**Product**
A battery-powered heavy-lift multirotor drone.

**Who needs it, and why**
Civil-security and lifting crews carry pumps, hoses and supplies to places that no vehicle reaches. They arrive by van and fly within minutes, often in rain.

**Volume and cost**
- 12 aircraft a year.
- Premium product: reliability comes before price.

**Lift and mass**
- Payload 100 kg.
- Take-off mass at most 280 kg; aircraft with batteries at most 180 kg.
- One hour in the air without payload.

**Size**
- At most 4.2 × 3.8 m over the turning rotors, and 1.05 m high when standing.
- Room under the body for a payload 350 × 350 mm and 500 mm high.

**Transport and turnaround**
- Breaks down for a van: no piece longer than 2 m, and the body passes a 1.3 m opening.
- Goes together in the field with hand tools. Nothing removed for transport can go back in the wrong place.
- Batteries change without tools. Each weighs at most 20 kg.

**Safety**
- Lands under control at full mass after losing any one motor or any one battery.
- Drives are dead until armed with a key.
- The ground can cut the drives by a radio path separate from the flight control.

**Loads and environment**
- Hard landing at full mass: three times the standing load on every leg.
- Flies and stands in rain.

**Payload connection**
- 12 V, CAN and a release signal through a standard M12 A-coded five-pole plug.

The designer's answer:

**What 280 kg asks of the rotors**

At 280 kg the weight is 2747 N, or 343 N for each of eight rotors. I size each rotor for a peak of 650 N, which gives 1.9 times the weight. Each pair then lifts its arm with 1300 N, and that is the main structural load.

Losing a motor sets the rotor count. With four rotors, one failure ends the flight. With eight in coaxial pairs, the aircraft can fly on six: the dead rotor's partner, one rotor of opposite sense on the opposite arm, and the four others. Each then gives 2747 / 6 = 458 N, with roll, pitch and yaw balanced.

A flat octocopter is the alternative. Inside 4.2 × 3.8 m it takes propellers of about 1.1 m, with nearly the same total disc area as four 1.6 m discs, and it avoids the loss of one rotor working in another's wash. But it needs eight arms and eight couplings to join in the field. I take four arms and accept the loss.

The rotor axes lie 1420 mm from the middle, on arms at 40° to the long axis. The closest pairs are 1826 mm apart, which leaves 226 mm between the 1600 mm discs.

**Turning the propellers**

I estimate 30 N m at 1650 rpm in hover and 55 N m at peak. On six rotors the torque rises to 30 × 458 / 343 = 40 N m. The motor is rated for 36 N m continuously and 55 N m at peak, so 40 N m is for landing only, not for continuing the job. How long the windings bear it is to be measured on a test stand before release.

A gearbox would allow a smaller motor but add eight gear sets to maintain. A direct outrunner, 196 mm across, does without. At peak its air gap carries 55 / 0.0886 = 620 N over a cylinder 177 mm across and 28 mm long, or 40 kPa. That is for seconds only, and the same stand must show that windings and magnets bear it. Two 6005 bearings, with centres 38 mm apart, carry the shaft. A shoulder and a circlip hold the outer rings, and a locknut the inner ones, so thrust passes either way up and all eight motors are alike.

The stator, magnet ring and speed controllers are bought. The base and bell are turned from 7075, with spokes milled between windows for cooling air.

**Current and batteries**

Ideal hover power is about 32 kW. With losses I allow 47 kW, to be measured. At 88.8 V that is 530 A; half the voltage would double the current and quadruple the heat in the same copper.

Two 17 kg packs, each 30 Ah, feed one bus through their own contactors. One pack alone delivers the 530 A at 18 C, inside its 25 C rating, for 30 / 530 h, or about 3.4 minutes from full. That is time to land early in a flight; later there is less, so the aircraft must land with a reserve. Eight 150 A fuses separate the motor feeds.

The hour cannot be had. Empty, the aircraft needs about 47 × (158 / 280)^1.5 = 20 kW. Even at that mass an hour takes 20 kWh, or about 127 kg of packs at 157 Wh/kg, on top of 124 kg of everything else. That breaks the 180 kg limit. Two packs at the 20 kg handling limit would add only some two minutes. I keep the packs that fit the bays.

**Arms that leave the body**

A hinge would keep the cables whole. But an arm reaches 961 mm beyond its joint to the motor's edge, and the joint is 668 mm above the ground, so it cannot fold straight down. Folded along the long sides, two arms would overlap, as their joints are only 853 mm apart. So the arms come off.

A 7075 spigot enters a 7075 socket on each arm. An M68 × 1.5 ring draws them together and an 8 mm pin secures them. Two key pins find their keyways 33 mm before home, before the contacts meet. They stand 160°, 140°, 120° and 100° apart on the four corners, so an arm fits only its own corner, right way up. Keyed by rotor sense alone, two arms of one sense could change corners. The throttle wires would still be right, but the controllers' addresses on the back-up CAN line would move with the arm.

At peak thrust the spigot sees 1300 N × 0.98 m = 1.27 kN m at the frame, or 66 MPa in its 61.9 mm barrel. Just outside its collar, at 57.9 mm, it sees 76 MPa. The socket's highest nominal stress is 67 MPa, where it enters the 60 mm carbon tube. The tube sees 94 MPa at the end of that plug.

**A frame without moulds**

A moulded carbon frame needs tools that 12 aircraft a year don't repay. A welded aluminium frame is soft beside its welds and would need its four arm bores machined afterwards. I bolt milled 7075 plates to four milled corner blocks, and close the frame with laser-cut 4 mm 6061 decks.

The chord screws lie 78 mm apart in height. If the trusses carry all the bending, a chord takes 13 kN in a side truss and 15 kN in an end truss, more than two M8 screws hold by friction. So an 8 mm hardened dowel stands in each chord joint.

The payload hangs from four stainless hardpoints, screwed through the floor into the cross members. The floor does not carry it.

**Legs under the rotors**

Legs straight down from the corners would tip at about 21°, taking the centre of mass at arm height. Leaning them outward by 37° raises this to 39°.

In the hard landing each foot takes 3 × 687 = 2060 N. At the cuff's mouth the lever is 397 mm, which gives 190 MPa in the 40 × 30 mm carbon tube. The leg passes the lower rotor with about 50 mm to the blade tips. That is the tightest blade clearance, and I want it watched in the drop test.

**Keeping water and hands from the bus**

Blind cross members, grommets and laminate guards close the room that holds the bars. The battery bays stay open and drain through the floor. Each arm's leads run inside it, from the coupling to the speed controllers and on to the motors. They show only at the controllers, which sit in the rotor wash for cooling.

The key breaks both contactor coils. The separate cut receiver must raise two outputs together before it opens them, so one false signal does not drop the aircraft.

The flight controller and its 8 mm steel tray weigh 0.66 kg on four gel mounts of 0.8 N/mm. That gives 11 Hz, below the rotors' 20 Hz or more.

**Building and servicing it**

The frame is bolted up first, then the spigots are bonded in and the legs fitted. Bars, contactors and leads follow from above, then the battery trays, the avionics deck and the hood. Arms are bonded in a jig. Motors, propellers and finally packs go on, so nothing is live during the work. In service, two ball lock pins free each pack, and a hex key frees an arm's ring.

**Against the brief**

- **Payload and mass:** met by estimate. The aircraft weighs about 158 kg with packs, or 258 kg loaded; to be weighed.
- **One hour: missed.** I expect about 16 minutes empty and 7 at 280 kg, run flat, less the landing reserve below. Will flights this short do, with fresh packs for each, or may the power come from something other than batteries? That is for the buyer to answer.
- **Size:** met, at 3.78 × 3.43 m over the discs and 916 mm high.
- **Payload room:** met, with 606 mm under the hardpoints; whips, key and payload plug lie outside the plan.
- **Transport:** met. An arm with propellers on is 1.66 m long, and the body is 1.17 m wide over its feet.
- **Field assembly:** met, with a hex key. Each arm is keyed to its corner, which means four kinds of spare arm instead of two, and the packs are alike. The propellers are not keyed to their motors, so they stay on in transport. Flying within minutes of arrival is not shown: fitting four arms and two packs is still to be timed with a crew.
- **Battery change:** met, at 17 kg and without tools.
- **Motor or battery lost:** to be tested in flight. The thrust is enough, and one pack carries the hover while its charge lasts. But the margin is thin: if its voltage sags below 47,000 / 600 = 78 V, the current passes the 600 A that its contactor may carry for five minutes. So the flight controller starts the landing itself while either pack alone can still finish it below 600 A. The charge this takes shortens every flight; it is to be measured, and no aircraft may be released before it is set.
- **Key and separate cut:** the cut is met by the circuit, the key not yet. It opens both contactors, but the precharge relay can still feed the bus through 12 ohms, and the model doesn't show the key breaking that relay's coil. The coil must be fed through the key too. Both are to be tested with the propellers off.
- **Hard landing:** open. The leg tube's 190 MPa is nominal and must be held against the bending strength its maker gives; the cuff, its bond and its screws are to be worked out. Then bonds and blade clearance are to be drop-tested.
- **Rain:** to be tested.
- **Payload plug:** met for 12 V and CAN; **release signal missed.** The socket carries 12 V and CAN; its fifth pole is free for the release signal, whose circuit is still to be designed. The supervisor board needs a switched output for it that neither a restart nor any one fault can turn on, so that the load cannot drop by itself. The model below doesn't have this output yet, and no aircraft may be delivered without it.
- **Volume:** met, with no moulds or dies for the pieces made in house.
- **Cost:** not costed.

design.py (build123d, millimetres) builds the pieces and their assembly, and ends with product, the parts list, where each made piece names the folder of its shop programs. Its other words: bodies: what moves as one, the first standing still; joins: how the copies of a body hold; joints: a tree, each at 0 in the pose drawn; holds_by: the pair that keeps a setting, or hand, or load; cables: drawn only; order: each copy with the way it comes from, and how far; show: about six seconds of the product at work; carries: the load of its use; yearly: how many are made in a year; spec: the ratings, loads, sizes and flows of such a product; drives: what moves each axis; tools: tool points with their payload; balances: it walks, flies, swims or balances. Part 1 of 4:

FILE: design.py
import math
from functools import cache

from build123d import *


# ---- Layout. A station is a distance from the aircraft's middle along an arm.
ARM_ANGLE, ARM_REACH, ARM_Z = 40, 1420, 668
HEADINGS = [180 + ARM_ANGLE, -ARM_ANGLE, ARM_ANGLE, 180 - ARM_ANGLE]
CORNERS = ["front left", "front right", "rear right", "rear left"]
BLADE_POSE = [-49, -48, 51, 64, -25, -45, 50, 47]  # upper and lower rotor of each arm, from +x
SENSE = [1, -1, -1, 1, 1, -1, -1, 1]  # 1: anticlockwise from above
PITCH = {3: 0.5, 4: 0.7, 5: 0.8, 6: 1, 8: 1.25}
CORE = {3: 2.5, 4: 3.3, 5: 4.2, 6: 5, 8: 6.8}
CLEAR = {3: 3.4, 4: 4.5, 5: 5.5, 6: 6.6, 8: 9}
LEAD_IN, GLUE, BOND, PRESS = 0.5, 0.2, 0.1, 0.02  # chamfer; on the diameter, play of a bonded seat, of one that is bored as a pilot, and undersize of a dowel's hole

# ---- Frame
HALF_X, HALF_Y, DEPTH, RAISED, TRUSS_T, DECK_T = 310, 260, 96, 34, 14, 4
FLOOR_Z, TRAY_Z, ROOF_Z = ARM_Z - DEPTH / 2, ARM_Z + DEPTH / 2, ARM_Z + DEPTH / 2 + RAISED
END_HALF, SIDE_HALF, CROSS_HALF = 232, 184, HALF_Y - TRUSS_T
CHORD, WINDOW_R = 39, 5  # height of the chord screws over the arm axis; corners of the windows
END_WINDOWS = [[(23, -22), (66, -22), (124, 40), (23, 40)], [(112, -22), (222, -22), (222, 36)]]
SIDE_WINDOWS = [[(15, -26), (46, -26), (94, 30), (15, 30)], [(78, -26), (152, -26), (152, 32)]]
END_SCREWS, SIDE_SCREWS, TRUSS_GAP = (180, 208), (118, 146), 0.2
END_DOWEL, SIDE_DOWEL, DOWEL_D, DOWEL_L, DOWEL_SLIP = 194, 132, 8, 24, 8.05
CROSS_IN, CROSS_T, LEDGE = 116, 16, 4
CROSS_OUT, CROSS_X, CROSS_SCREWS = CROSS_IN + CROSS_T, CROSS_IN + (CROSS_T - LEDGE) / 2, (-37, 66)
CROSS_POCKETS, POCKET_DEPTH = [(-135, 4, 56, 56), (-64, 4, 64, 56), (135, 4, 56, 56)], 13  # middle, width, height; blind, to keep the rain from the bars
CABLE_AT, CABLE_WINDOW = (205, 7), (62, 58, 8)  # a grommet closes it round an arm's leads
EYE_W, EYE_H, ROOT_R = 24, 15, 6  # tie-down eye on the raised chord; inside corners of the truss
END_FLOOR, END_ROOF, END_TRAY = (-160, -80, 0, 80, 160), (-60, 60), (-165, 165)  # M5 deck screws along the edges
SIDE_DECK, CROSS_FLOOR, HOOD_Y = (-90, 0, 90), (-200, 0, 200), (-95, 95)
DECK_THREAD = 10
POINT_Y, POINT_SIZE, POINT_SPAN = 100, (20, 64, 10), 22  # payload points
PAYLOAD_AT, PAYLOAD_HOLE = (95, 228), 16.2  # M12 socket for the payload
DRAINS, DRAIN_D, WEEP_D = [(x, side * y) for x, y in ((100, 150), (214, 150), (160, 205)) for side in (1, -1)], 6, 4  # in the floor; in pack plugs, arms and pods

# ---- Corner block
BLOCK_IN, BLOCK_OUT, NOSE_END, BLOCK_W, BLOCK_BEVEL = 310, 415, 440, 96, 8
NOSE_D, NOSE_BEVEL, SHANK_D, BLOCK_WAY = 76, 5, 62, 56  # the root spigot is bonded in the bore, against its step
WING_T, WING_EDGE, RELIEF_R, FORK_H, FORK_END, FORK_R = 20, 12, 7, 60, 325, 9
LEG_BOLTS, LEG_BOLT_Y, LEG_THREAD = (350, 398), 36, 18
ROOT_PIN_AT, ROOT_PIN_D, ROOT_PIN_L, POST_AT, WHIP_AT = 352, 10, 26, 394, (322, 17)

# ---- Leg
LEG_AT, LEG_LEAN, LEG_D, LEG_BORE = 390, 37, 40, 30
LEG_TOP, LEG_SEAT, LEG_END = 35, 39, 734  # the cuff's root and the tube's ends, along the leg from the frame's underside
CUFF_D, RIB_W = 48, 50
CUFF_DEPTH, LEG_PIN, LEG_PIN_L = 74, 45, 45
PAD_FROM, PAD_T = 338, 12
PAD_TO = LEG_AT + LEG_TOP * math.sin(math.radians(LEG_LEAN)) + RIB_W / 2 * math.cos(math.radians(LEG_LEAN))
FOOT_D, FOOT_RIM, FOOT_NECK, FOOT_PLUG, FOOT_BORE, SOLE_T = 70, 4, 42, 40, 12, 3
FOOT_AT = LEG_AT + (FLOOR_Z - SOLE_T) * math.tan(math.radians(LEG_LEAN))

# ---- Arm coupling
ROOT_IN, COLLAR_AT, JOINT_AT, ROOT_END = 330, 551, 557, 662
BARREL_D, COLLAR_D, SPIGOT_D, ROOT_WAY, ARM_WAY, FIT, COLLAR_R = SHANK_D - BOND, 66, 56, 40, 36, 0.06, 1.5  # the barrel runs into the corner block without a shoulder
LAND_D, LAND_END, SEAL_CONE = 58, 613, (615, 618)  # the socket's mouth is wider than the O-ring, which first touches on a cone beyond all cross holes
RING_AT, RING_L, RING_D, RING_THREAD, FINE = 541, 30, 76, 68, 1.5
RING_SCREW_Z, RING_SCREW_L = 5, 6  # a set screw on the barrel locks the ring
KEY_AT, KEY_D, KEY_L, KEY_DEPTH = 632, 6, 10, 3.3  # two pins in the socket clock the arm before its connector meets
KEYWAYS, KEY_FLARE = (6.1, 6.5), (14, 10)  # widths of the two ways; their mouths' width and length
KEY_ANGLES = {"": (90, 250), " CW": (90, 310), " rear": (110, 230), " rear CW": (130, 230)}  # in the order of the corners, each pair a different angle apart: no arm goes onto another corner, or upside down
SAFETY_AT, SAFETY_D, SAFETY_HOLE, SAFETY_RELIEF = 605, 8, 8.2, (59, 10)  # the lock ring seats the arm; the pin catches it, and its holes break out in a groove
GUIDE_D, GUIDE_BORE, GUIDE_L, GUIDE_PRESS = 12, 9.5, 54, 0.04  # a sleeve leads the safety pin between the leads
SEAL_AT, SEAL_BORE, SEAL_CORD, SEAL_GROOVE = 623, 52, 2.5, 3.5
SLEEVE_D, SADDLE_D, SADDLE_L, SADDLE_FLAT, SADDLE_END = 70, 82, 12, 36, 780
ESC_FROM, ESC_TO, ESC_W, ESC_H, ESC_EAR, ESC_SCREW_Y, ESC_THREAD, ESC_DRILLED = 585, 738, 64, 32, 3, 16, 8.1, 9.2  # the threads stay blind
PORT_AT, PORT_SIZE, PORT_R = 765, (28, 36), 8  # all of a speed controller's leads pass one port
BULLET_Z, BULLET_DEPTH, PULSE_Z, PULSE_D = 21, 12, 11, 6  # five bullet sockets in a row in its outer end, and the signal socket under them
GROMMET_T, SQUEEZE = 5, 0.6
POWER_D, SIGNAL_D = 8.5, 4  # over the insulation: 16 mm2 silicone lead, signal lead
ROOT_GROMMET_AT, SUPPLY_Y, SUPPLY_Z, PHASE_Y, PHASE_Z = 332, 7.5, 10.5, 9, 4.5
PHASE_WAYS, FEED_WAYS, PULSE_WAY, WEEP_WAY = [(6, -PHASE_Y), (-0.5, 0), (6, PHASE_Y)], [(-6, 11.5), (-6, -11.5)], (-9.5, 0), (9.5, 0)  # a hole for each lead, from the port's middle
MATE_D, MATE_L, MATE_GAP, MATE_END, MATE_WAY_END = 44, 26, 3, 685, 783  # two insulators carry the coupling's contacts
MATE_SCREW_AT, MATE_SCREW_R, MATE_THREAD = (641, 675), SPIGOT_D / 2 - LEAD_IN, 11.5
POLE_Y, POLE_Z, POLE_WALL, POLE_HOLE = 9, 10, 3, 8.5  # the contacts lie behind a wall, where no finger reaches the sockets
BULLET_D, BULLET_BODY, BULLET_L, BULLET_CUP = 8, 10, 21, (6, 8)  # 8 mm bullet contacts, with a solder cup for 16 mm2
MINI_BODY, MINI_FLANGE, MINI_NOSE, MINI_PLUG_L, MINI_SOCKET_L = 9, (10, 1.2), (7, 10), 10, 19.5  # round signal connectors of size 0B

# ---- Arm and pod
TUBE_FROM, TUBE_L, TUBE_D, TUBE_BORE, BOND_L, NECK_R = 790, 600, 60, 54, 105, 2
TUBE_PIN, PIN_D, ARM_PIN_L = 55, 5, 8  # short pins from both sides leave the bore to the leads
TUBE_TO = TUBE_FROM + TUBE_L
TIP_L, TIP_BORE, TIP_PORT, TIP_PORT_AT = 170, 42, 36, 1410
POD_D, POD_BORE, POD_H, POD_SCREW_ANGLES = 95, 89, 266, (60, 120, 240, 300)
INSERT_H, INSERT_BORE, POD_PIN_AT, POD_PIN_L = 84, 58, 1383, 20  # two pins keep the pod upright on its arm
INSERT_PLAY, POD_SEAT, POD_SEAT_L = 0.3, 90, 31  # each end of the pod is bored for its flange
FLANGE_H, FLANGE_LIP, FLANGE_FLOOR, FLANGE_CUP, EAR_W, EAR_ROOT = 38, 8, 12, 72, 18, 6.5  # the flange closes the pod and is bonded in it; the motor is bolted to its ears
POD_SCREW_Z, POD_HOLE = 23, 5.3  # four screws back up the bond
RECESS, GUTTER_W = 6.5, 32  # the motor's pilot stands in a blind recess, which drains to the rim
RISER_X, RISER_SLOT, RISER_PITCH = -32, (36, 16), 11  # the motor's three leads pass a grommet in the gutter's floor

# ---- Motor, from its mounting face
MOTOR_D, MOTOR_H, SKIRT_Z, SKIRT_T, BELL_FLOOR = 196, 74, 8, 2, 62
BASE_T, PILOT_D, PILOT_H, MOUNT_PCD, MOUNT_THREAD, SPOKES = 6, 54, 3, 110, 14, 6
HUB_D, HUB_STEP, TOWER_D, TOWER_H, LIP_BORE = 124, 130, 56, 60, 41
NUT_ROOM, LIP_T = 48, 3  # a KM5 socket is 45 across
BORE_D, SHAFT_D, BEARING_W, BEARING_Z = 47, 25, 12, (4, 42)  # 6005
CLIP_Z, CLIP_T, CLIP_GROOVE, CLIP_SLOT = BEARING_Z[1] + BEARING_W, 1.75, 49.5, 1.85  # DIN 472
STACK_Z, STACK, STATOR_D, SLOTS, POLES, AIR_GAP = 21, 28, 176.4, 36, 30, 0.8
YOKE_T, TOOTH_W, SHOE, COIL, MAGNET = 6, 7, (2, 12), (16.5, 11.4, 42), (3, 15)  # the rest of the magnet ring's depth is the iron that closes the flux
HUB_WINDOW, BASE_WINDOW, BELL_WINDOW = (29, 58, 12, 7), (70, 92, 12, 7), (42, 90, 14, 9)  # from, to, spoke, corner
LEAD_WAY, LEAD_Z = (30, 66, 34, 18), 13  # from, to, width, height
SCUPPER = (26, 18, 8, 5)  # middle, length, width, height; no water stands on the bearing of a motor that hangs upside down
NECK_D, SEAT_D, SEAT_T, SHAFT_BORE, SHAFT_END = 30, 70, 4, 12, -5
PROP_D, PROP_HUB, PROP_T, PROP_PILOT, PROP_PCD, PROP_HOLE, PLATE_T = 1600, 76, 24, 20, 52, 8.5, 5
PROP_Z, DROOP = MOTOR_H + SEAT_T + PROP_T / 2, 0.012
BLADE = [(0, 64, 0, 20), (50, 64, 2, 20), (100, 80, 14, 20), (150, 112, 23, 18), (210, 137, 22, 15), (280, 140, 18, 13), (360, 129, 14, 11),
         (450, 113, 11, 9), (540, 97, 9, 8), (630, 80, 8, 6), (710, 63, 7, 5), (765, 49, 7, 4), (PROP_D / 2, 34, 6, 3)]  # radius, chord, angle, thickness

# ---- Packs and power distribution
PACK_PLAY, PACK_OUT, PACK_HALF, PACK_H, PACK_BEVEL = 0.5, 366, 232, 56, (76, 66)
PACK_IN, RUNNERS, RUNNER = CROSS_OUT + PACK_PLAY, (110, 200), (16, 5)  # the runners keep the case off the tray screws
KEEL_PLAN, KEEL_R, KEEL_CLEAR, KEEL_LEAD = [(292, 102), (272, 102), (272, 142), (242, 172)], 8, 2, 5  # the part of a pack that hangs through its tray
GRIP_AT, GRIP_POCKET, GRIP_BAR = (229, 120), (100, 76, 38), (20, 12)  # two sunk handles
LATCH_Y, LATCH_D, LATCH_GRIP, LATCH_BUSH = 88, 8, 40, (12, 8.05, 10)  # ball lock pins, in DIN 179 bushes
PLUG_BODY, PLUG_Z, PLUG_NECK, PLUG_FLANGE, PLUG_SCREW, PLUG_PLAY = (32, 122, 44), -6, (114, 20), (4, 16), (40, -14), 0.6  # heights from the bars' underside
PLUG_GUTTER, PLUG_DRAIN_Y = 2.5, 24  # a bevel round the top leads the rain off outside the gasket; each well drains to its own end of the plug
WELL_X, WELL, CONTACT_Y, CONTACT, CONTACT_HEX = 148, (18, 38, 6), 10, (10, 22), (11, 4)  # each pole has two pins in a well of its own
BAR_T, BAR_W, BAR_R, MINUS_Z, PLUS_Z = 8, 40, 4, 632, 678
CONTACTOR_X, CONTACTOR_D, CONTACTOR_POLE, CONTACTOR_FOOT = 62, 54, 13.5, 34
FUSE_X, FUSE_SPAN, FUSE_Y, BLADE_T = 12, 51, (200, 224), 2
MINUS_X, MINUS_Y, MINUS_FIX, PLUS_FIX, SENSOR_Y = 32, (150, 174), 162, 212, 100
RETURN_Y, RETURN_D = 64, 22
TERMINAL, TERMINAL_FIX, TERMINAL_SINK, TERMINAL_HEAD = (16, 27), 13.5, 4, (21, 16)  # a fuse's outer end is clamped on copper; the carrier only holds that
RELAY_AT, RELAY, RESISTOR_AT, RESISTOR, PRECHARGE_X, PRECHARGE_Y = (58, -90), (30, 56, 30), (97, -85), (22, 64, 16), 100, -50
VOLT_AT, VOLT = (75, 110), (44, 30, 24)  # measures the bus
SENSOR_FIX, CARRIER_SCREWS = SENSOR_Y + 18, [(0, 198), (FUSE_X + FUSE_SPAN, PLUS_FIX), (-FUSE_X - FUSE_SPAN, PLUS_FIX)]
FENCE_AT, FENCE, FENCE_POST, FENCE_BOSS = (193, 174), (120, 3, DEPTH - 1), (16, 44), (12, 28)  # a wall between the pack's keel and each arm's leads, with a post for their clip
FENCE_SCREWS = [(-45, 6), (45, 6), (0, 20)]
P_CLIP_D, P_CLIP_W, P_CLIP_T, P_CLIP_LINER, P_CLIP_BEND = 22, 12, 0.8, 1.5, 1.5  # bundle; the band's width and thickness; rubber; bend of the upper leg
P_CLIP_HOLE, P_CLIP_HX, P_CLIP_END, P_CLIP_RUN, P_CLIP_ARC, P_CLIP_WIDE = 5.3, 19, 25, 8.4, 301, 14.4  # hole; screw and legs' end from the bundle; the rubber's straight, arc and width
BUNDLE = 4.75  # half the pitch of the four supply leads in the clip
GUARD_T, GUARD_HALF, GUARD_Z = 2, CROSS_IN - 1, (-44, 56)  # keeps fingers from the bars behind the truss windows
LUGS = {16: (13, 30, 7.5, 5.5, 11, BLADE_T, 8.4), 2.5: (8, 18, 4.2, 2.6, 7, 1.6, 4.3)}  # by wire section: palm, length, tube, bore, barrel, thickness, hole
LUG_L = {section: length - palm / 2 for section, (palm, length, *_) in LUGS.items()}

# ---- Hood and avionics
GASKET_T, GASKET_GAP, STOP_D = 3, 2, 9  # four stops under the rim squeeze the foam by a third
HOOD_WALL, HOOD_RIM, HOOD_PLAN, HOOD_OPENING = 2.5, 3, (260, 379, 36), (222, 340, 44)
VENTS, VENT = [(side * 105, y) for side in (1, -1) for y in (-105, 60)], (36, 8)  # the hood breathes through the deck, out of the rain
HOOD = [(-187, 84, 14), (-174, 102, 24), (-152, 114, 38), (-115, 120, 53), (-60, 121, 64), (0, 121, 61), (60, 121, 56), (120, 121, 55), (155, 118, 54), (175, 110, 52), (187, 98, 48)]  # y, half width, height
HOOD_Z, DOME_AT, DOME_LEAN, DOME_D, DOME_H = ROOF_Z + DECK_T + GASKET_GAP, (-78, 146, 58), 9, 54, 74
POST_D, POST_H, WHIP_L, COAX_HOLE, COAX_WAY = 22, 116, 170, (158, 238), 8
BOARD_Y, BOARD_SIZE, BOARD_LIFT, BOARD_ROW = 66, (200, 76, 1.6), 8, 30
BOARD_HOLES = [(x, end * y) for x, y in ((95, 31), (-95, 31), (0, 19)) for end in (1, -1)]
BOARD_FRONT, BOARD_DOME = (-80, -59, -20, 0, 20, 41, 59, 80), (-94, 12)  # sockets toward the flight controller, and for the satellite antenna
COMBS, COMB_SLOT, COMB_PITCH, COMB_WAYS = [(-47, 122), (47, 122), (0, -160)], (90, 10), 11, 8
COMB_HOLES = [(k - (COMB_WAYS - 1) / 2) * COMB_PITCH for k in range(COMB_WAYS)]
BOARD_REAR = [x + hole for x, _ in COMBS[:2] for hole in COMB_HOLES]
PILOT_Y, PILOT_TRAY, DAMPER_AT, DAMPER = -38, (104, 84, 8), (28, 23), 15  # mounts at the tray's radii of gyration: it rocks no faster than it bounces
CONVERTER_AT, RADIO_AT, HEADING_AT, RECEIVER_AT = (86, -35), (-66, -112), (0, -112), (61, -112)
KEY_SWITCH_AT, KEY_SWITCH_HOLE, KEY_SEAL, KEY_GLAND = (-95, 228), 19.2, (20, 1.5), (23.6, 1.15)  # in the floor, keyway down, on an O-ring
RANGER_AT, RANGER_TAB, LENS_D = (165, 282), 5, 15  # on a tab of the floor behind the rear truss, outside packs, payload and legs
CONVERTER, RADIO, RECEIVER, RANGER, PILOT = (40, 80, 20), (66, 52, 20), (56, 40, 16), (44, 30, 24), (66, 52, 22)
UNIT_EDGE = 7  # mounting holes of the small units, from their ends

UP, DOWN = (Align.CENTER, Align.CENTER, Align.MIN), (Align.CENTER, Align.CENTER, Align.MAX)
BOTH = (1, -1)


def polar(radius, degrees):
    return radius * math.cos(math.radians(degrees)), radius * math.sin(math.radians(degrees))


def facing(at, way):
    """A place whose z axis points that way."""
    return Plane(at, z_dir=way).location


def half_section(points):
    """Radius and height of a turned piece, as the sketch to revolve."""
    with BuildSketch(Plane.XZ) as half:
        add(outline(points))
    return half.sketch


def counter_clockwise(points):
    area = sum(a[0] * b[1] - b[0] * a[1] for a, b in zip(points, [*points[1:], points[0]]))
    return [p[:2] for p in (points if area > 0 else points[::-1])]


def outline(points, radius=0):
    """A polygon with rounded corners; a corner's third number is a radius of its own."""
    with BuildSketch() as flat:
        Polygon(*counter_clockwise(points), align=None)
        for x, y, *own in points:
            if r := own[0] if own else radius:
                fillet(flat.vertices().sort_by_distance((x, y, 0))[0], r)
    return flat.sketch


def mirrored(half):
    """The whole of an outline that is symmetric about the y axis."""
    return half + [(-x, *rest) for x, *rest in half[::-1]]


def flanked(half):
    """The whole of an outline that is symmetric about the x axis."""
    return [(x, -y, *rest) for x, y, *rest in half[::-1]] + half


def quartered(quarter):
    return mirrored(flanked(quarter))


def drilled(d, depth):
    Cylinder(d / 2, depth, align=DOWN, mode=Mode.SUBTRACT)


def tapped(m, depth):
    """A blind thread, drilled three pitches deeper."""
    drilled(m, depth)
    drilled(CORE[m], depth + 3 * PITCH[m])


# ======== Frame

def on_block(x, y):
    """A point of the frame's plan, measured along and across the corner block."""
    c, s = polar(1, ARM_ANGLE)
    return x * c + y * s - BLOCK_IN, y * c - x * s


def wing_reliefs():
    """These make room for the square ends of the trusses."""
    return [on_block(HALF_X - TRUSS_T, SIDE_HALF - RELIEF_R), on_block(END_HALF - RELIEF_R, HALF_Y - TRUSS_T)]


def block_plan():
    c, s = polar(1, ARM_ANGLE)
    face_x, face_y, half, out = HALF_X - TRUSS_T, HALF_Y - TRUSS_T, BLOCK_W / 2, BLOCK_OUT - BLOCK_IN
    back_x, back_y, tip_x, tip_y = face_x - WING_T, face_y - WING_T, END_SCREWS[0] - WING_EDGE, SIDE_SCREWS[0] - WING_EDGE
    side_wing = [(back_x, (BLOCK_IN - back_x * c) / s, RELIEF_R), (back_x, tip_y, 2), (face_x, tip_y, 0), (face_x, SIDE_HALF, 0), (HALF_X, SIDE_HALF, 0), (HALF_X, (HALF_X * s - half) / c, RELIEF_R)]
    end_wing = [((HALF_Y * c - half) / s, HALF_Y, RELIEF_R), (END_HALF, HALF_Y, 0), (END_HALF, face_y, 0), (tip_x, face_y, 0), (tip_x, back_y, 2), ((BLOCK_IN - back_y * s) / c, back_y, RELIEF_R)]
    front = [(out - BLOCK_BEVEL, -half), (out, BLOCK_BEVEL - half), (out, half - BLOCK_BEVEL), (out - BLOCK_BEVEL, half)]
    with BuildSketch() as plan:
        add(outline([(*on_block(x, y), r) for x, y, r in side_wing] + front + [(*on_block(x, y), r) for x, y, r in end_wing]))
        with Locations(*wing_reliefs()):
            Circle(RELIEF_R, mode=Mode.SUBTRACT)
    return plan.sketch


def wing_holes(end_row, side_row):
    """Mouth and outward direction of the holes at these places along the trusses."""
    c, s = polar(1, ARM_ANGLE)
    return ([((*on_block(x, HALF_Y - TRUSS_T), z * CHORD), (s, c, 0)) for x in end_row for z in BOTH]
            + [((*on_block(HALF_X - TRUSS_T, y), z * CHORD), (c, -s, 0)) for y in side_row for z in BOTH])


WING_SCREWS, WING_DOWELS = wing_holes(END_SCREWS, SIDE_SCREWS), wing_holes([END_DOWEL], [SIDE_DOWEL])
LEG_HOLES = [(at - BLOCK_IN, y * LEG_BOLT_Y) for at in LEG_BOLTS for y in BOTH]
BLOCK_TAPS = {(8, LEG_THREAD): LEG_HOLES, (6, 11): [(POST_AT - BLOCK_IN, 0)], (5, DECK_THREAD): [(WHIP_AT[0] - BLOCK_IN, WHIP_AT[1])]}


def fork_gaps():
    """The wings are forks behind the truss windows."""
    with BuildSketch(Plane.YZ.offset(FORK_END - BLOCK_IN)) as gaps:
        with GridLocations(2 * BLOCK_W, 0, 2, 1):
            RectangleRounded(BLOCK_W, FORK_H, FORK_R)
    return gaps.sketch


def make_corner_block():
    """Alike above and below, so that it serves the neighbouring corner turned over."""
    length = NOSE_END - BLOCK_IN
    with BuildPart() as block:
        extrude(block_plan(), amount=DEPTH / 2, both=True)
        with BuildSketch(Plane.YZ.offset(BLOCK_OUT - BLOCK_IN)):
            Circle(NOSE_D / 2)
        extrude(amount=NOSE_END - BLOCK_OUT)
        chamfer(block.faces().sort_by(Axis.X)[-1].edges(), NOSE_BEVEL)
        with BuildSketch(Plane.YZ):
            Circle(BLOCK_WAY / 2)
        extrude(amount=length, mode=Mode.SUBTRACT)
        with Locations(facing((length, 0, 0), (1, 0, 0))):
            drilled(SHANK_D, NOSE_END - ROOT_IN)
        chamfer(block.faces().sort_by(Axis.X)[-1].inner_wires()[0].edges(), LEAD_IN)
        extrude(fork_gaps(), amount=length, dir=(-1, 0, 0), mode=Mode.SUBTRACT)
        for d, holes in ((8, WING_SCREWS), (DOWEL_D - PRESS, WING_DOWELS)):
            with Locations(*[facing(at, way) for at, way in holes]):
                drilled(d, WING_T + 1)
        for (m, depth), spots in BLOCK_TAPS.items():
            with Locations(*[facing((x, y, z * DEPTH / 2), (0, 0, z)) for x, y in spots for z in BOTH]):
                tapped(m, depth)
        with Locations(*LEG_HOLES):
            Hole(CORE[8] / 2)
        with Locations((ROOT_PIN_AT - BLOCK_IN, 0, DEPTH / 2)):
            drilled(ROOT_PIN_D - PRESS, DEPTH)
    return block.part


def truss_windows(windows):
    return [outline([(side * x, y) for x, y in window], WINDOW_R) for window in windows for side in BOTH]


def end_truss_outline():
    end, top = END_HALF - TRUSS_GAP, DEPTH / 2 + RAISED
    *foot, _ = half = [(end, -DEPTH / 2), (end, DEPTH / 2), (CROSS_OUT, DEPTH / 2, ROOT_R), (CROSS_OUT, top)]
    eye = [(CROSS_OUT, top + EYE_H, 4), (CROSS_OUT - EYE_W, top + EYE_H, 4), (CROSS_OUT - EYE_W, top, ROOT_R)]
    return outline(foot + eye + mirrored(half)[len(half):])


def chord_holes(screws):
    return [(side * x, y * CHORD) for x in screws for side in BOTH for y in BOTH]


END_HOLES = chord_holes(END_SCREWS) + [(CROSS_OUT - EYE_W / 2, DEPTH / 2 + RAISED + EYE_H / 3)]
LATCHES = [(side * LATCH_Y, 0) for side in BOTH]
END_CROSS_HOLES = [(side * CROSS_X, y) for side in BOTH for y in CROSS_SCREWS]
# Threads in the plates' edges: mouth, outward direction, size, depth
END_TAPS = [((x, y, TRUSS_T / 2), (0, math.copysign(1, y), 0), 5, DECK_THREAD) for row, y in ((END_FLOOR, -DEPTH / 2), (END_TRAY, DEPTH / 2), (END_ROOF, DEPTH / 2 + RAISED)) for x in row]
SIDE_TAPS = [((x, y * DEPTH / 2, TRUSS_T / 2), (0, y, 0), 5, DECK_THREAD) for x in SIDE_DECK for y in BOTH]
CROSS_TAPS = ([((side * CROSS_HALF, y, CROSS_X - CROSS_IN), (side, 0, 0), 6, 13) for side in BOTH for y in CROSS_SCREWS]
              + [((x, -DEPTH / 2, CROSS_T / 2), (0, -1, 0), 5, DECK_THREAD) for x in CROSS_FLOOR]
              + [((side * POINT_Y + end * POINT_SPAN, -DEPTH / 2, CROSS_T / 2), (0, -1, 0), 6, 13) for side in BOTH for end in BOTH]
              + [((x, DEPTH / 2 + RAISED, CROSS_X - CROSS_IN), (0, 1, 0), 5, DECK_THREAD) for x in HOOD_Y])


def edge_threads(taps):
    for at, way, m, depth in taps:
        with Locations(facing(at, way)):
            tapped(m, depth)


def make_end_truss():
    with BuildPart() as truss:
        with BuildSketch():
            add(end_truss_outline())
            add(truss_windows(END_WINDOWS), mode=Mode.SUBTRACT)
        extrude(amount=TRUSS_T)
        with Locations(*END_HOLES):
            Hole(CLEAR[8] / 2)
        with Locations(*chord_holes([END_DOWEL])):
            Hole(DOWEL_SLIP / 2)
        with Locations(*END_CROSS_HOLES):
            Hole(CLEAR[6] / 2)
        edge_threads(END_TAPS)
    return truss.part


def side_truss_outline():
    return outline(quartered([(SIDE_HALF - TRUSS_GAP, DEPTH / 2)]))


def make_side_truss():
    with BuildPart() as truss:
        with BuildSketch():
            add(side_truss_outline())
            add(truss_windows(SIDE_WINDOWS), mode=Mode.SUBTRACT)
        extrude(amount=TRUSS_T)
        with Locations(*chord_holes(SIDE_SCREWS)):
            Hole(CLEAR[8] / 2)
        with Locations(*chord_holes([SIDE_DOWEL])):
            Hole(DOWEL_SLIP / 2)
        with Locations(*LATCHES):
            Hole((LATCH_BUSH[0] - PRESS) / 2)
        edge_threads(SIDE_TAPS)
    return truss.part


PLUG_Y, NECK_Z = RETURN_Y / 2, PLUS_Z + BAR_T / 2
CROSS_PLUG_HOLES = [(PLUG_Y + side * PLUG_SCREW[0], PLUS_Z + PLUG_SCREW[1] - ARM_Z) for side in BOTH]


def cross_windows():
    neck = RectangleRounded(PLUG_NECK[0] + PLUG_PLAY, PLUG_NECK[1] + PLUG_PLAY, 5, mode=Mode.PRIVATE)
    return [Pos(PLUG_Y, NECK_Z - ARM_Z) * neck] + [Pos(side * CABLE_AT[0], CABLE_AT[1]) * RectangleRounded(*CABLE_WINDOW, mode=Mode.PRIVATE) for side in BOTH]


def cross_pockets():
    return [Pos(x, y) * RectangleRounded(w, h, 10, mode=Mode.PRIVATE) for x, y, w, h in CROSS_POCKETS]


def cross_member_outline():
    return outline(mirrored([(CROSS_HALF, -DEPTH / 2), (CROSS_HALF, DEPTH / 2 + RAISED)]))


def make_cross_member():
    windows, pockets = cross_windows(), cross_pockets()
    with BuildPart() as member:
        with BuildSketch():
            add(cross_member_outline())
            add(windows, mode=Mode.SUBTRACT)
        extrude(amount=CROSS_T)
        with Locations((0, (DEPTH + RAISED) / 2, CROSS_T)):  # ledge for the battery tray
            Box(2 * CROSS_HALF, RAISED, LEDGE, align=DOWN, mode=Mode.SUBTRACT)
        with BuildSketch(Plane.XY.offset(CROSS_T)):
            add(pockets)
        extrude(amount=-POCKET_DEPTH, mode=Mode.SUBTRACT)
        with Locations(*CROSS_PLUG_HOLES):
            Hole(5 / 2)
        edge_threads(CROSS_TAPS)
    return member.part


def turned_twice(points):
    """Each point, and its twin half a turn round the aircraft's middle."""
    return [(side * x, side * y) for side in BOTH for x, y in points]


def unit_holes(at, size):
    """The two mounting holes of a small unit, on its longer axis."""
    dx, dy = (size[0] / 2 - UNIT_EDGE, 0) if size[0] > size[1] else (0, size[1] / 2 - UNIT_EDGE)
    return [(at[0] + side * dx, at[1] + side * dy) for side in BOTH]


END_MID, SIDE_MID, CROSS_MID = HALF_Y - TRUSS_T / 2, HALF_X - TRUSS_T / 2, CROSS_IN + CROSS_T / 2
BLOCK_HOLE = Vector(*WHIP_AT).rotate(Axis.Z, ARM_ANGLE)
WHIPS = [(side * BLOCK_HOLE.X, -BLOCK_HOLE.Y) for side in BOTH]
POINTS = turned_twice([(CROSS_MID, side * POINT_Y) for side in BOTH])
POINT_HOLES = [(x, y + end * POINT_SPAN) for x, y in POINTS for end in BOTH]
FLOOR_SCREWS = turned_twice([(x, END_MID) for x in END_FLOOR] + [(SIDE_MID, y) for y in SIDE_DECK] + [(CROSS_MID, y) for y in CROSS_FLOOR]) + [(x, -y) for x, y in WHIPS]
PRECHARGE_HOLES, RANGER_HOLES = unit_holes(RELAY_AT, RELAY) + unit_holes(RESISTOR_AT, RESISTOR) + unit_holes(VOLT_AT, VOLT), unit_holes(RANGER_AT, RANGER)
FENCE_HOLES = turned_twice([(FENCE_AT[0] + x, side * (FENCE_AT[1] + y)) for side in BOTH for x, y in FENCE_SCREWS])
CONTACTOR_HOLES = turned_twice([(CONTACTOR_X, side * CONTACTOR_FOOT) for side in BOTH])
COAX_HOLES = [(side * COAX_HOLE[0], -COAX_HOLE[1]) for side in BOTH]
FLOOR_HOLES = {CLEAR[3]: PRECHARGE_HOLES + RANGER_HOLES, CLEAR[4]: turned_twice(CARRIER_SCREWS) + FENCE_HOLES, CLEAR[5]: FLOOR_SCREWS + WHIPS + CONTACTOR_HOLES, CLEAR[6]: POINT_HOLES,
               DRAIN_D: turned_twice(DRAINS), COAX_WAY: COAX_HOLES, LENS_D + 1: [RANGER_AT], PAYLOAD_HOLE: [PAYLOAD_AT], KEY_SWITCH_HOLE: [KEY_SWITCH_AT]}


def plate(shape, holes, thickness):
    with BuildPart() as part:
        extrude(shape, amount=thickness)
        for d, spots in holes.items():
            with Locations(*spots):
                Hole(d / 2)
    return part.part


def bottom_deck_outline():
    c, s = polar(1, ARM_ANGLE)
    x, y, cut = HALF_X, HALF_Y, PAD_FROM - 2  # the corners give way to the leg sockets
    corners, half, end = quartered([(x, (cut - x * c) / s), ((cut - y * s) / c, y)]), RANGER[0] / 2 + RANGER_TAB, RANGER_AT[1] + RANGER[1] / 2 + RANGER_TAB
    tab = [(RANGER_AT[0] + half, y), (RANGER_AT[0] + half, end), (RANGER_AT[0] - half, end), (RANGER_AT[0] - half, y)]
    return outline(corners[:4] + tab + corners[4:], 6)


def make_bottom_deck():
    return plate(bottom_deck_outline(), FLOOR_HOLES, DECK_T)


TRAY_IN = CROSS_OUT - LEDGE + 0.5
TRAY_SCREWS = [(x, side * y) for x, y in ((END_TRAY[1], END_MID), (BLOCK_HOLE.X, BLOCK_HOLE.Y)) for side in BOTH] + [(SIDE_MID, y) for y in SIDE_DECK]
TRAY_HOLES = {CLEAR[5]: TRAY_SCREWS, COAX_WAY: [(COAX_HOLE[0], side * COAX_HOLE[1]) for side in BOTH]}
SUNK_M4, SUNK_M6 = 8.96, 13.44  # ISO 10642 heads


def keel_plan(start):
    return outline(flanked([*KEEL_PLAN, (start, KEEL_PLAN[-1][1])]), KEEL_R)


def tray_outline():
    """Open toward the cross member; the opening guides the pack's keel onto the plug."""
    half = [(PACK_OUT + 2, 170, 10), (272, HALF_Y, 10), (CROSS_OUT + 7, HALF_Y, 2), (CROSS_OUT + 7, CROSS_HALF - 0.5, 4), (TRAY_IN, CROSS_HALF - 0.5, 2)]
    with BuildSketch() as opening:
        offset(keel_plan(0), PACK_PLAY)
    with BuildSketch() as flat:
        add(outline(flanked(half)))
        add(opening.sketch, mode=Mode.SUBTRACT)
    return flat.sketch


def make_battery_tray():
    return plate(tray_outline(), TRAY_HOLES, DECK_T)


ROOF_SCREWS = turned_twice([(x, END_MID) for x in END_ROOF])
HOOD_SCREWS = turned_twice([(CROSS_X, y) for y in HOOD_Y])
BOARD_POSTS = [(x, BOARD_Y + y) for x, y in BOARD_HOLES]
DAMPERS = [(a * DAMPER_AT[0], PILOT_Y + b * DAMPER_AT[1]) for a in BOTH for b in BOTH]
CONVERTERS = [(side * CONVERTER_AT[0], CONVERTER_AT[1]) for side in BOTH]
UNIT_HOLES = [hole for at, size in [(at, CONVERTER) for at in CONVERTERS] + [(RADIO_AT, RADIO), (HEADING_AT, RECEIVER), (RECEIVER_AT, RECEIVER)] for hole in unit_holes(at, size)]
ROOF_HOLES = {CLEAR[3]: BOARD_POSTS + UNIT_HOLES, CLEAR[4]: DAMPERS, CLEAR[5]: ROOF_SCREWS + HOOD_SCREWS, 12: CONVERTERS}


def top_deck_outline():
    side, notch, inside = CROSS_OUT - 1, CROSS_OUT - EYE_W - ROOT_R - 2, CROSS_HALF - TRUSS_GAP  # notched for the eyes
    with BuildSketch() as flat:
        add(outline(flanked([(side, inside), (notch, inside), (notch, HALF_Y), (-side, HALF_Y, 6)]), 2))
        with Locations(*COMBS):
            SlotOverall(*COMB_SLOT, mode=Mode.SUBTRACT)
        with Locations(*VENTS):
            SlotOverall(*VENT, rotation=90, mode=Mode.SUBTRACT)
    return flat.sketch


def make_top_deck():
    return plate(top_deck_outline(), ROOF_HOLES, DECK_T)


def hardpoint_outline():
    return outline(quartered([(POINT_SIZE[0] / 2, POINT_SIZE[1] / 2)]), 6)


def make_hardpoint():
    with BuildPart() as point:
        extrude(hardpoint_outline(), amount=POINT_SIZE[2])
        Hole(8 / 2)  # M8 for the payload
        with Locations(*[(0, end * POINT_SPAN, POINT_SIZE[2]) for end in BOTH]):
            CounterSinkHole(CLEAR[6] / 2, SUNK_M6 / 2, counter_sink_angle=90)
    return point.part


# ======== Leg

LEG_WAY = Vector(math.sin(math.radians(LEG_LEAN)), 0, -math.cos(math.radians(LEG_LEAN)))
PAD_HOLES = [(at - LEG_AT, side * LEG_BOLT_Y) for at in LEG_BOLTS for side in BOTH]


def on_leg(distance):
    """A place on the leg's axis, z toward the foot."""
    return Rot(0, 180 - LEG_LEAN, 0) * Pos(0, 0, distance)


def pad_outline():
    start, end, half, bevel = PAD_FROM - LEG_AT, PAD_TO - LEG_AT, BLOCK_W / 2, BLOCK_OUT - BLOCK_BEVEL - LEG_AT
    return outline(flanked([(end, RIB_W / 2 + 2), (bevel, half), (start, half)]), 3)


def rib_profile():
    """The wedge between the pad and the root of the cuff, along and up."""
    inner, outer = ((on_leg(LEG_TOP) * Pos(side * RIB_W / 2, 0, 0)).position for side in BOTH)
    crotch = inner + LEG_WAY * ((-PAD_T - inner.Z) / LEG_WAY.Z)
    return [(crotch.X, -PAD_T), (inner.X, inner.Z), (PAD_TO - LEG_AT, outer.Z), (PAD_TO - LEG_AT, -PAD_T)]


CUFF_END = LEG_SEAT + CUFF_DEPTH


def make_leg_socket():
    with BuildPart() as socket:
        extrude(pad_outline(), amount=-PAD_T)
        extrude(half_section(rib_profile()), amount=RIB_W / 2, both=True)
        with Locations(on_leg(CUFF_END)):
            Cylinder(CUFF_D / 2, CUFF_END - LEG_TOP + 1, align=DOWN)
            drilled(LEG_D + GLUE, CUFF_DEPTH)
        chamfer(socket.faces().sort_by(Axis((0, 0, 0), LEG_WAY))[-1].edges(), 1)
        with Locations(*PAD_HOLES):
            Hole(CLEAR[8] / 2)
        with Locations(on_leg(LEG_SEAT + LEG_PIN) * Rot(90, 0, 0)):
            Cylinder(PIN_D / 2, RIB_W, mode=Mode.SUBTRACT)
    return socket.part


def carbon_tube(d, bore, length, level_pins, upright_pins=(), mouth=0):
    with BuildPart() as tube:
        Cylinder(d / 2, length, align=UP)
        Hole(bore / 2)
        if mouth:
            chamfer(tube.faces().sort_by(Axis.Z)[0].inner_wires()[0].edges(), mouth)
        with Locations(*[facing((0, 0, z), way) for pins, way in ((level_pins, (0, 1, 0)), (upright_pins, (1, 0, 0))) for z in pins]):
            Cylinder(PIN_D / 2, d + 2, mode=Mode.SUBTRACT)
    return tube.part


def make_leg_tube():
    return carbon_tube(LEG_D, LEG_BORE, LEG_END - LEG_SEAT, [LEG_PIN])


def make_foot():
    rise = (FLOOR_Z - SOLE_T) / -LEG_WAY.Z - LEG_END
    neck, waist = (Plane(-LEG_WAY * (rise * share), x_dir=(0, 1, 0), z_dir=polar_up(-LEG_LEAN * share)) for share in (1, 0.5))
    with BuildPart() as foot:
        for plane, d in ((Plane((0, 0, FOOT_RIM), x_dir=(0, 1, 0), z_dir=(0, 0, 1)), FOOT_D), (waist, FOOT_NECK + 8), (neck, FOOT_NECK)):
            with BuildSketch(plane):
                Circle(d / 2)
        loft()
        extrude(foot.faces().sort_by(Axis.Z)[0], amount=FOOT_RIM)
        with Locations(neck):
            Cylinder(LEG_BORE / 2 - 0.2, FOOT_PLUG, align=UP)
        chamfer(foot.faces().sort_by(Axis((0, 0, 0), -LEG_WAY))[-1].edges(), 1)
        with Locations(neck.offset(FOOT_PLUG)):
            drilled(FOOT_BORE, FOOT_PLUG + 10)
    return foot.part


def polar_up(degrees):
    """The upright, leant toward +x."""
    return math.sin(math.radians(degrees)), 0, math.cos(math.radians(degrees))


def make_sole():
    with BuildPart() as sole:
        Cylinder(FOOT_D / 2, SOLE_T, align=UP)
    return sole.part


# ======== Arm. The round pieces run along z from their inner end.

def from_station(points, start):
    return [(d / 2, at - start, *fillet_r) for d, at, *fillet_r in points]


RELIEF_D = RING_THREAD - 2.4
SADDLES = (ESC_FROM - SADDLE_L, ESC_TO)
ESC_HOLES = [(at + SADDLE_L / 2, side * ESC_SCREW_Y) for at in SADDLES for side in BOTH]
SOCKET_END, TIP_FROM = TUBE_FROM + BOND_L, TUBE_TO - BOND_L
ROOT_PROFILE = from_station([(BARREL_D - 2, ROOT_IN), (BARREL_D, ROOT_IN + 1), (BARREL_D, COLLAR_AT), (COLLAR_D, COLLAR_AT), (COLLAR_D, JOINT_AT), (LAND_D - FIT, JOINT_AT, COLLAR_R),
                             (LAND_D - FIT, LAND_END), (SPIGOT_D - FIT, LAND_END + 2), (SPIGOT_D - FIT, ROOT_END - 2), (SPIGOT_D - FIT - 2, ROOT_END)], ROOT_IN)
SOCKET_PROFILE = from_station([(RELIEF_D, JOINT_AT), (RING_THREAD, JOINT_AT + 1.2), (RING_THREAD, SADDLES[0]), (SADDLE_D, SADDLES[0]), (SADDLE_D, ESC_FROM), (SLEEVE_D, ESC_FROM), (SLEEVE_D, ESC_TO),
                               (SADDLE_D, ESC_TO), (SADDLE_D, SADDLE_END), (TUBE_D, TUBE_FROM), (TUBE_BORE - GLUE, TUBE_FROM, NECK_R),
                               (TUBE_BORE - GLUE, SOCKET_END - 1), (TUBE_BORE - GLUE - 2, SOCKET_END)], JOINT_AT)
ROOT_BORE = from_station([(MATE_D + 2 * LEAD_IN, ROOT_END), (MATE_D, ROOT_END - LEAD_IN), (MATE_D, ROOT_END - MATE_L), (ROOT_WAY, ROOT_END - MATE_L), (ROOT_WAY, ROOT_IN)], ROOT_IN)
SOCKET_BORE = from_station([(LAND_D + 2 * COLLAR_R, JOINT_AT), (LAND_D, JOINT_AT + 3), (LAND_D, SEAL_CONE[0]), (SPIGOT_D, SEAL_CONE[1]), (SPIGOT_D, MATE_END), (MATE_D, MATE_END),
                            (MATE_D, MATE_WAY_END), (ARM_WAY, MATE_WAY_END), (ARM_WAY, SOCKET_END)], JOINT_AT)
RELIEF_W, KEY_FLOOR = 3, SPIGOT_D / 2 - KEY_DEPTH
MATE_SCREWS = [((side * MATE_SCREW_R, 0, MATE_SCREW_AT[0] - ROOT_IN), (side, 0, 0)) for side in BOTH]
SLEEVE_SCREWS = [((0, side * (SLEEVE_D / 2 - LEAD_IN), MATE_SCREW_AT[1] - JOINT_AT), (0, side, 0)) for side in BOTH]


def radial(angle, radius, z):
    """A plane on the side of a round piece, x along the piece."""
    return Plane((*polar(radius, angle), z), x_dir=(0, 0, 1), z_dir=(*polar(1, angle), 0))


def keyways(corner):
    """Their floors; each is flared at the spigot's tip."""
    (mouth, flare), start = KEY_FLARE, KEY_AT - KEY_D / 2 - 1
    return [radial(angle, KEY_FLOOR, -ROOT_IN) * outline(flanked([(ROOT_END + 5, mouth / 2), (ROOT_END, mouth / 2, 0), (ROOT_END - flare, width / 2, 0), (start, width / 2)]), 2.5)
            for angle, width in zip(KEY_ANGLES[corner], KEYWAYS)]


def sunk_holes(screws):
    """For the screws of an insulator; their heads lie under the round face."""
    with Locations(*[facing(at, way) * Pos(0, 0, LEAD_IN) for at, way in screws]):
        CounterSinkHole(CLEAR[4] / 2, SUNK_M4 / 2 + LEAD_IN, 10, 90)


def root_spigot(corner):
    ways = keyways(corner)
    with BuildPart() as spigot:
        revolve(half_section(ROOT_PROFILE + ROOT_BORE), Axis.Z)
        with BuildSketch(Plane.XY.offset(SEAL_AT - ROOT_IN)):  # O-ring groove
            Circle(SPIGOT_D / 2)
            Circle(SEAL_BORE / 2, mode=Mode.SUBTRACT)
        extrude(amount=SEAL_GROOVE / 2, both=True, mode=Mode.SUBTRACT)
        for way, angle in zip(ways, KEY_ANGLES[corner]):
            extrude(way, amount=KEY_DEPTH, dir=(*polar(1, angle), 0), mode=Mode.SUBTRACT)
        with Locations(facing((SHANK_D / 2, 0, ROOT_PIN_AT - ROOT_IN), (1, 0, 0))):
            drilled(ROOT_PIN_D, SHANK_D)
        with Locations(facing((0, LAND_D / 2, SAFETY_AT - ROOT_IN), (0, 1, 0))):
            drilled(GUIDE_D, LAND_D)
        sunk_holes(MATE_SCREWS)
    return spigot.part


def make_root_spigot():
    return root_spigot("")


def make_root_spigot_cw():
    return root_spigot(" CW")


def make_root_spigot_rear():
    return root_spigot(" rear")


def make_root_spigot_rear_cw():
    return root_spigot(" rear CW")


def make_pin_sleeve():
    return sleeve(GUIDE_D + GUIDE_PRESS, GUIDE_BORE, GUIDE_L, 0.3)


RING_LIP, RING_BORE = COLLAR_AT - RING_AT, SHANK_D + 0.4


def make_lock_ring():
    """Captive behind the root spigot's collar; M68 x 1.5 inside, knurled outside."""
    with BuildPart() as ring:
        Cylinder(RING_D / 2, RING_L, align=UP)
        chamfer(ring.edges().filter_by(GeomType.CIRCLE), 1)
        Hole(RING_BORE / 2)
        with Locations((0, 0, RING_L)):
            drilled(RING_THREAD, RING_L - RING_LIP)
        with Locations(facing((-RING_D / 2, 0, RING_SCREW_Z), (-1, 0, 0))):
            drilled(5, RING_D / 2)
    return ring.part


def controller_seat(side):
    return Plane((side * SADDLE_FLAT, 0, -JOINT_AT), x_dir=(0, 0, 1), z_dir=(side, 0, 0))


def controller_port():
    """Narrow and well rounded, as the arm's lift goes through the walls beside it."""
    return Pos(PORT_AT, 0) * RectangleRounded(*PORT_SIZE, PORT_R, mode=Mode.PRIVATE)

def arm_socket(corner):
    port = controller_port()
    with BuildPart() as socket:
        revolve(half_section(SOCKET_PROFILE + SOCKET_BORE[::-1]), Axis.Z)
        with BuildSketch(Plane.XY.offset(SADDLES[0] - JOINT_AT)):  # thread relief
            Circle(RING_THREAD / 2)
            Circle(RELIEF_D / 2, mode=Mode.SUBTRACT)
        extrude(amount=-RELIEF_W, mode=Mode.SUBTRACT)
        with Locations((0, 0, SAFETY_AT - JOINT_AT)):
            Cylinder(SAFETY_RELIEF[0] / 2, SAFETY_RELIEF[1], mode=Mode.SUBTRACT)
        for side in BOTH:  # a seat, a port and four threads for each speed controller
            seat = controller_seat(side)
            with Locations(seat.location * Pos((JOINT_AT + TUBE_FROM) / 2, 0)):
                Box(TUBE_FROM - JOINT_AT, SADDLE_D, SADDLE_L, align=UP, mode=Mode.SUBTRACT)
            with BuildSketch(seat):
                add(port)
            extrude(amount=-SADDLE_FLAT, mode=Mode.SUBTRACT)
            with Locations(*[seat.location * Pos(at) for at in ESC_HOLES]):
                drilled(4, ESC_THREAD)
                drilled(CORE[4], ESC_DRILLED)
        with Locations(*[radial(angle, SLEEVE_D / 2, KEY_AT - JOINT_AT) for angle in KEY_ANGLES[corner]]):
            drilled(KEY_D - PRESS, KEY_L)
        for at, d in ((SAFETY_AT, SAFETY_HOLE), (TUBE_FROM + TUBE_PIN, PIN_D)):
            with Locations(facing((0, SADDLE_D / 2, at - JOINT_AT), (0, 1, 0))):
                drilled(d, SADDLE_D)
        sunk_holes(SLEEVE_SCREWS)
    return socket.part


def make_arm_socket():
    return arm_socket("")


def make_arm_socket_cw():
    return arm_socket(" CW")


def make_arm_socket_rear():
    return arm_socket(" rear")


def make_arm_socket_rear_cw():
    return arm_socket(" rear CW")


def grommet_outline(weep=False):
    with BuildSketch() as flat:
        RectangleRounded(PORT_SIZE[0] + SQUEEZE, PORT_SIZE[1] + SQUEEZE, PORT_R + SQUEEZE / 2)
        for d, ways in ((POWER_D, PHASE_WAYS + FEED_WAYS), (SIGNAL_D, [PULSE_WAY])):
            with Locations(*ways):
                Circle(d / 2, mode=Mode.SUBTRACT)  # slit with a knife to go round its lead, and closed with sealant
        if weep:
            with Locations(WEEP_WAY):
                Circle(WEEP_D / 2, mode=Mode.SUBTRACT)
    return flat.sketch


def make_lead_grommet():
    """Closes the upper port, flush with the seat."""
    return plate(grommet_outline(), {}, GROMMET_T)


def make_drain_grommet():
    """Closes the lower port, the lowest place in the arm, but for a weep hole."""
    return plate(grommet_outline(weep=True), {}, GROMMET_T)


def root_grommet_outline():
    with BuildSketch() as flat:
        Circle((ROOT_WAY + SQUEEZE) / 2)
        with GridLocations(2 * SUPPLY_Z, 2 * SUPPLY_Y, 2, 2):
            Circle(POWER_D / 2, mode=Mode.SUBTRACT)
        Circle(SIGNAL_D / 2, mode=Mode.SUBTRACT)
    return flat.sketch


def make_root_grommet():
    """Closes the root spigot and takes the pull of the leads off the connector."""
    return plate(root_grommet_outline(), {}, GROMMET_T)


def make_arm_tube():
    return carbon_tube(TUBE_D, TUBE_BORE, TUBE_L, [TUBE_PIN, TUBE_L - TUBE_PIN], [POD_PIN_AT - TUBE_FROM], NECK_R)


def sleeve(d, bore, length, edge=LEAD_IN):
    with BuildPart() as part:
        Cylinder(d / 2, length, align=UP)
        chamfer(part.edges().filter_by(GeomType.CIRCLE), edge)
        Hole(bore / 2)
    return part.part


def make_tip_spigot():
    with BuildPart() as spigot:
        add(sleeve(TUBE_BORE - GLUE, TIP_BORE, TIP_L, 1))
        with Locations(facing((TUBE_D / 2, 0, TIP_PORT_AT - TIP_FROM), (1, 0, 0))):
            drilled(TIP_PORT, TUBE_D)  # the phase leads turn up and down here
        with Locations(facing((0, TUBE_D / 2, BOND_L - TUBE_PIN), (0, 1, 0)), facing((TUBE_D / 2, 0, POD_PIN_AT - TIP_FROM), (1, 0, 0))):
            drilled(PIN_D, TUBE_D)
    return spigot.part


def make_pod_insert():
    with BuildPart() as insert:
        add(sleeve(POD_BORE - INSERT_PLAY, INSERT_BORE, INSERT_H, 1))
        with Locations(facing((-POD_D / 2, 0, INSERT_H / 2), (-1, 0, 0))):
            drilled(TUBE_BORE, POD_D)
            drilled(TUBE_D + GLUE, POD_D / 2 - (ARM_REACH - TUBE_TO))
        with Locations((POD_PIN_AT - ARM_REACH, 0)):
            Hole(PIN_D / 2)
    return insert.part


POD_L = POD_H - 2 * FLANGE_LIP
POD_HOLES = [((*polar(POD_D / 2, a), z), (*polar(1, a), 0)) for a in POD_SCREW_ANGLES for z in (POD_SCREW_Z - FLANGE_LIP, POD_L - POD_SCREW_Z + FLANGE_LIP)]
POD_SEAT_PROFILE = from_station([(POD_SEAT + 2 * LEAD_IN, 0), (POD_SEAT, LEAD_IN), (POD_SEAT, POD_SEAT_L), (POD_BORE, POD_SEAT_L)], 0)
WEEP_Z = FLANGE_FLOOR + WEEP_D / 2  # from the motor's face: the lower flange's cup drains through the pod's wall
POD_WEEP = [((-POD_D / 2, 0, WEEP_Z - FLANGE_LIP), (-1, 0, 0))]


def make_pod_tube():
    with BuildPart() as tube:
        add(sleeve(POD_D, POD_BORE, POD_L))
        for end, way in ((0, 1), (POD_L, -1)):
            revolve(half_section([(r, end + way * z) for r, z in [(0, 0), *POD_SEAT_PROFILE[:-1], (0, POD_SEAT_L)]]), Axis.Z, mode=Mode.SUBTRACT)
        with Locations(facing((-POD_D / 2, 0, POD_L / 2), (-1, 0, 0))):
            drilled(TUBE_D + GLUE, POD_D / 2)
        for d, holes in ((POD_HOLE, POD_HOLES), (WEEP_D, POD_WEEP)):
            with Locations(*[facing(at, way) for at, way in holes]):
                drilled(d, POD_D - POD_BORE)
    return tube.part


# ======== Motor

MOUNT_ANGLES = [30 + 360 / SPOKES * k for k in range(SPOKES)]
MOUNT_HOLES = [polar(MOUNT_PCD / 2, angle) for angle in MOUNT_ANGLES]
PROP_HOLES = [polar(PROP_PCD / 2, 45 + 90 * k) for k in range(4)]
FLANGE_D = POD_SEAT - BOND
FLANGE_WALL = (FLANGE_D - FLANGE_CUP) / 2
FLANGE_TAPS, FLANGE_WEEP = [((*polar(FLANGE_D / 2, a), -POD_SCREW_Z), (*polar(1, a), 0)) for a in POD_SCREW_ANGLES], ((-FLANGE_D / 2, 0, -WEEP_Z), (-1, 0, 0))
FLANGE_PROFILE = from_station([(FLANGE_D - 2, -FLANGE_H), (FLANGE_D, 1 - FLANGE_H), (FLANGE_D, -FLANGE_LIP)], 0)
FLANGE_BORE = from_station([(FLANGE_CUP, -FLANGE_H), (FLANGE_CUP, -FLANGE_FLOOR)], 0)
FLANGE_RECESS = from_station([(PILOT_D + 2 * LEAD_IN, 0), (PILOT_D, -LEAD_IN), (PILOT_D, -RECESS)], 0)


def flange_outline():
    """An ear under each spoke of the motor's base; air and water pass between them."""
    with BuildSketch() as flat:
        Circle(POD_D / 2)
        with PolarLocations(MOUNT_PCD / 4, SPOKES, MOUNT_ANGLES[0]):
            SlotCenterToCenter(MOUNT_PCD / 2, EAR_W)
        fillet([corner for corner in flat.vertices() if math.hypot(corner.X, corner.Y) < POD_D / 2 + 1 and abs(corner.Y) > 1], EAR_ROOT)
    return flat.sketch


def riser_slot(grow=0):
    return Pos(RISER_X, 0) * SlotOverall(RISER_SLOT[0] + grow, RISER_SLOT[1] + grow, rotation=90, mode=Mode.PRIVATE)


def gutter():
    return outline(flanked([(0, GUTTER_W / 2), (-MOUNT_PCD / 2 - EAR_W, GUTTER_W / 2)]), 7)


def make_motor_flange():
    ears, slot, way = flange_outline(), riser_slot(), gutter()
    with BuildPart() as flange:
        extrude(ears, amount=-FLANGE_LIP)
        revolve(half_section([(0, -FLANGE_LIP), (0, -FLANGE_FLOOR), *FLANGE_BORE[::-1], *FLANGE_PROFILE]), Axis.Z)
        revolve(half_section([(0, 0), *FLANGE_RECESS, (0, -RECESS)]), Axis.Z, mode=Mode.SUBTRACT)
        extrude(way, amount=-RECESS, mode=Mode.SUBTRACT)
        extrude(slot, amount=-FLANGE_H, mode=Mode.SUBTRACT)
        with Locations(*MOUNT_HOLES):
            Hole(CLEAR[6] / 2)
        for d, holes in ((5, FLANGE_TAPS), (WEEP_D, [FLANGE_WEEP])):
            with Locations(*[facing(at, way) for at, way in holes]):
                drilled(d, FLANGE_WALL + 1)
    return flange.part


def motor_grommet_outline():
    slot = riser_slot(SQUEEZE)
    with BuildSketch() as flat:
        add(slot)
        with Locations(*[(RISER_X, k * RISER_PITCH) for k in (-1, 0, 1)]):
            Circle(POWER_D / 2, mode=Mode.SUBTRACT)
    return flat.sketch


def make_motor_grommet():
    return plate(motor_grommet_outline(), {}, GROMMET_T)


def spoke_window(inner, outer, spoke, corner):
    """The opening between two spokes, about the x axis."""
    apex, half = spoke / 2 / math.sin(math.pi / SPOKES), 180 / SPOKES
    x, y = polar(2 * outer, half)
    with BuildSketch() as window:
        Circle(outer)
        Circle(inner, mode=Mode.SUBTRACT)
        Polygon((apex, 0), (apex + x, -y), (apex + x, y), align=None, mode=Mode.INTERSECT)
        fillet(window.vertices(), corner)
    return window.sketch


def lead_way():
    start, end, width, _ = LEAD_WAY
    return outline([(-end, -width / 2), (-start, -width / 2), (-start, width / 2), (-end, width / 2)], 7)


def scupper():
    return Pos(-SCUPPER[0], 0) * SlotOverall(*SCUPPER[1:3], mode=Mode.PRIVATE)


STACK_TOP, BEARING_SEAT = STACK_Z + STACK, BORE_D - PRESS  # N7, as the light hub grows when hot; the bearings are sealed and have C3 play
BASE_PROFILE = from_station([(PILOT_D - FIT - 2 * LEAD_IN, -PILOT_H), (PILOT_D - FIT, LEAD_IN - PILOT_H), (PILOT_D - FIT, 0), (MOTOR_D - 2, 0), (MOTOR_D, 1), (MOTOR_D, BASE_T), (HUB_STEP, BASE_T), (HUB_STEP, STACK_Z),
                             (HUB_D - FIT, STACK_Z), (HUB_D - FIT, STACK_TOP - 1), (HUB_D - FIT - 2, STACK_TOP), (TOWER_D, STACK_TOP), (TOWER_D, TOWER_H - LEAD_IN), (TOWER_D - 2 * LEAD_IN, TOWER_H)], 0)
BASE_BORE = from_station([(NUT_ROOM, -PILOT_H), (NUT_ROOM, BEARING_Z[0] - LIP_T), (LIP_BORE, BEARING_Z[0] - LIP_T), (LIP_BORE, BEARING_Z[0]),
                          (BEARING_SEAT, BEARING_Z[0]), (BEARING_SEAT, TOWER_H - 0.3), (BEARING_SEAT + 0.6, TOWER_H)], 0)
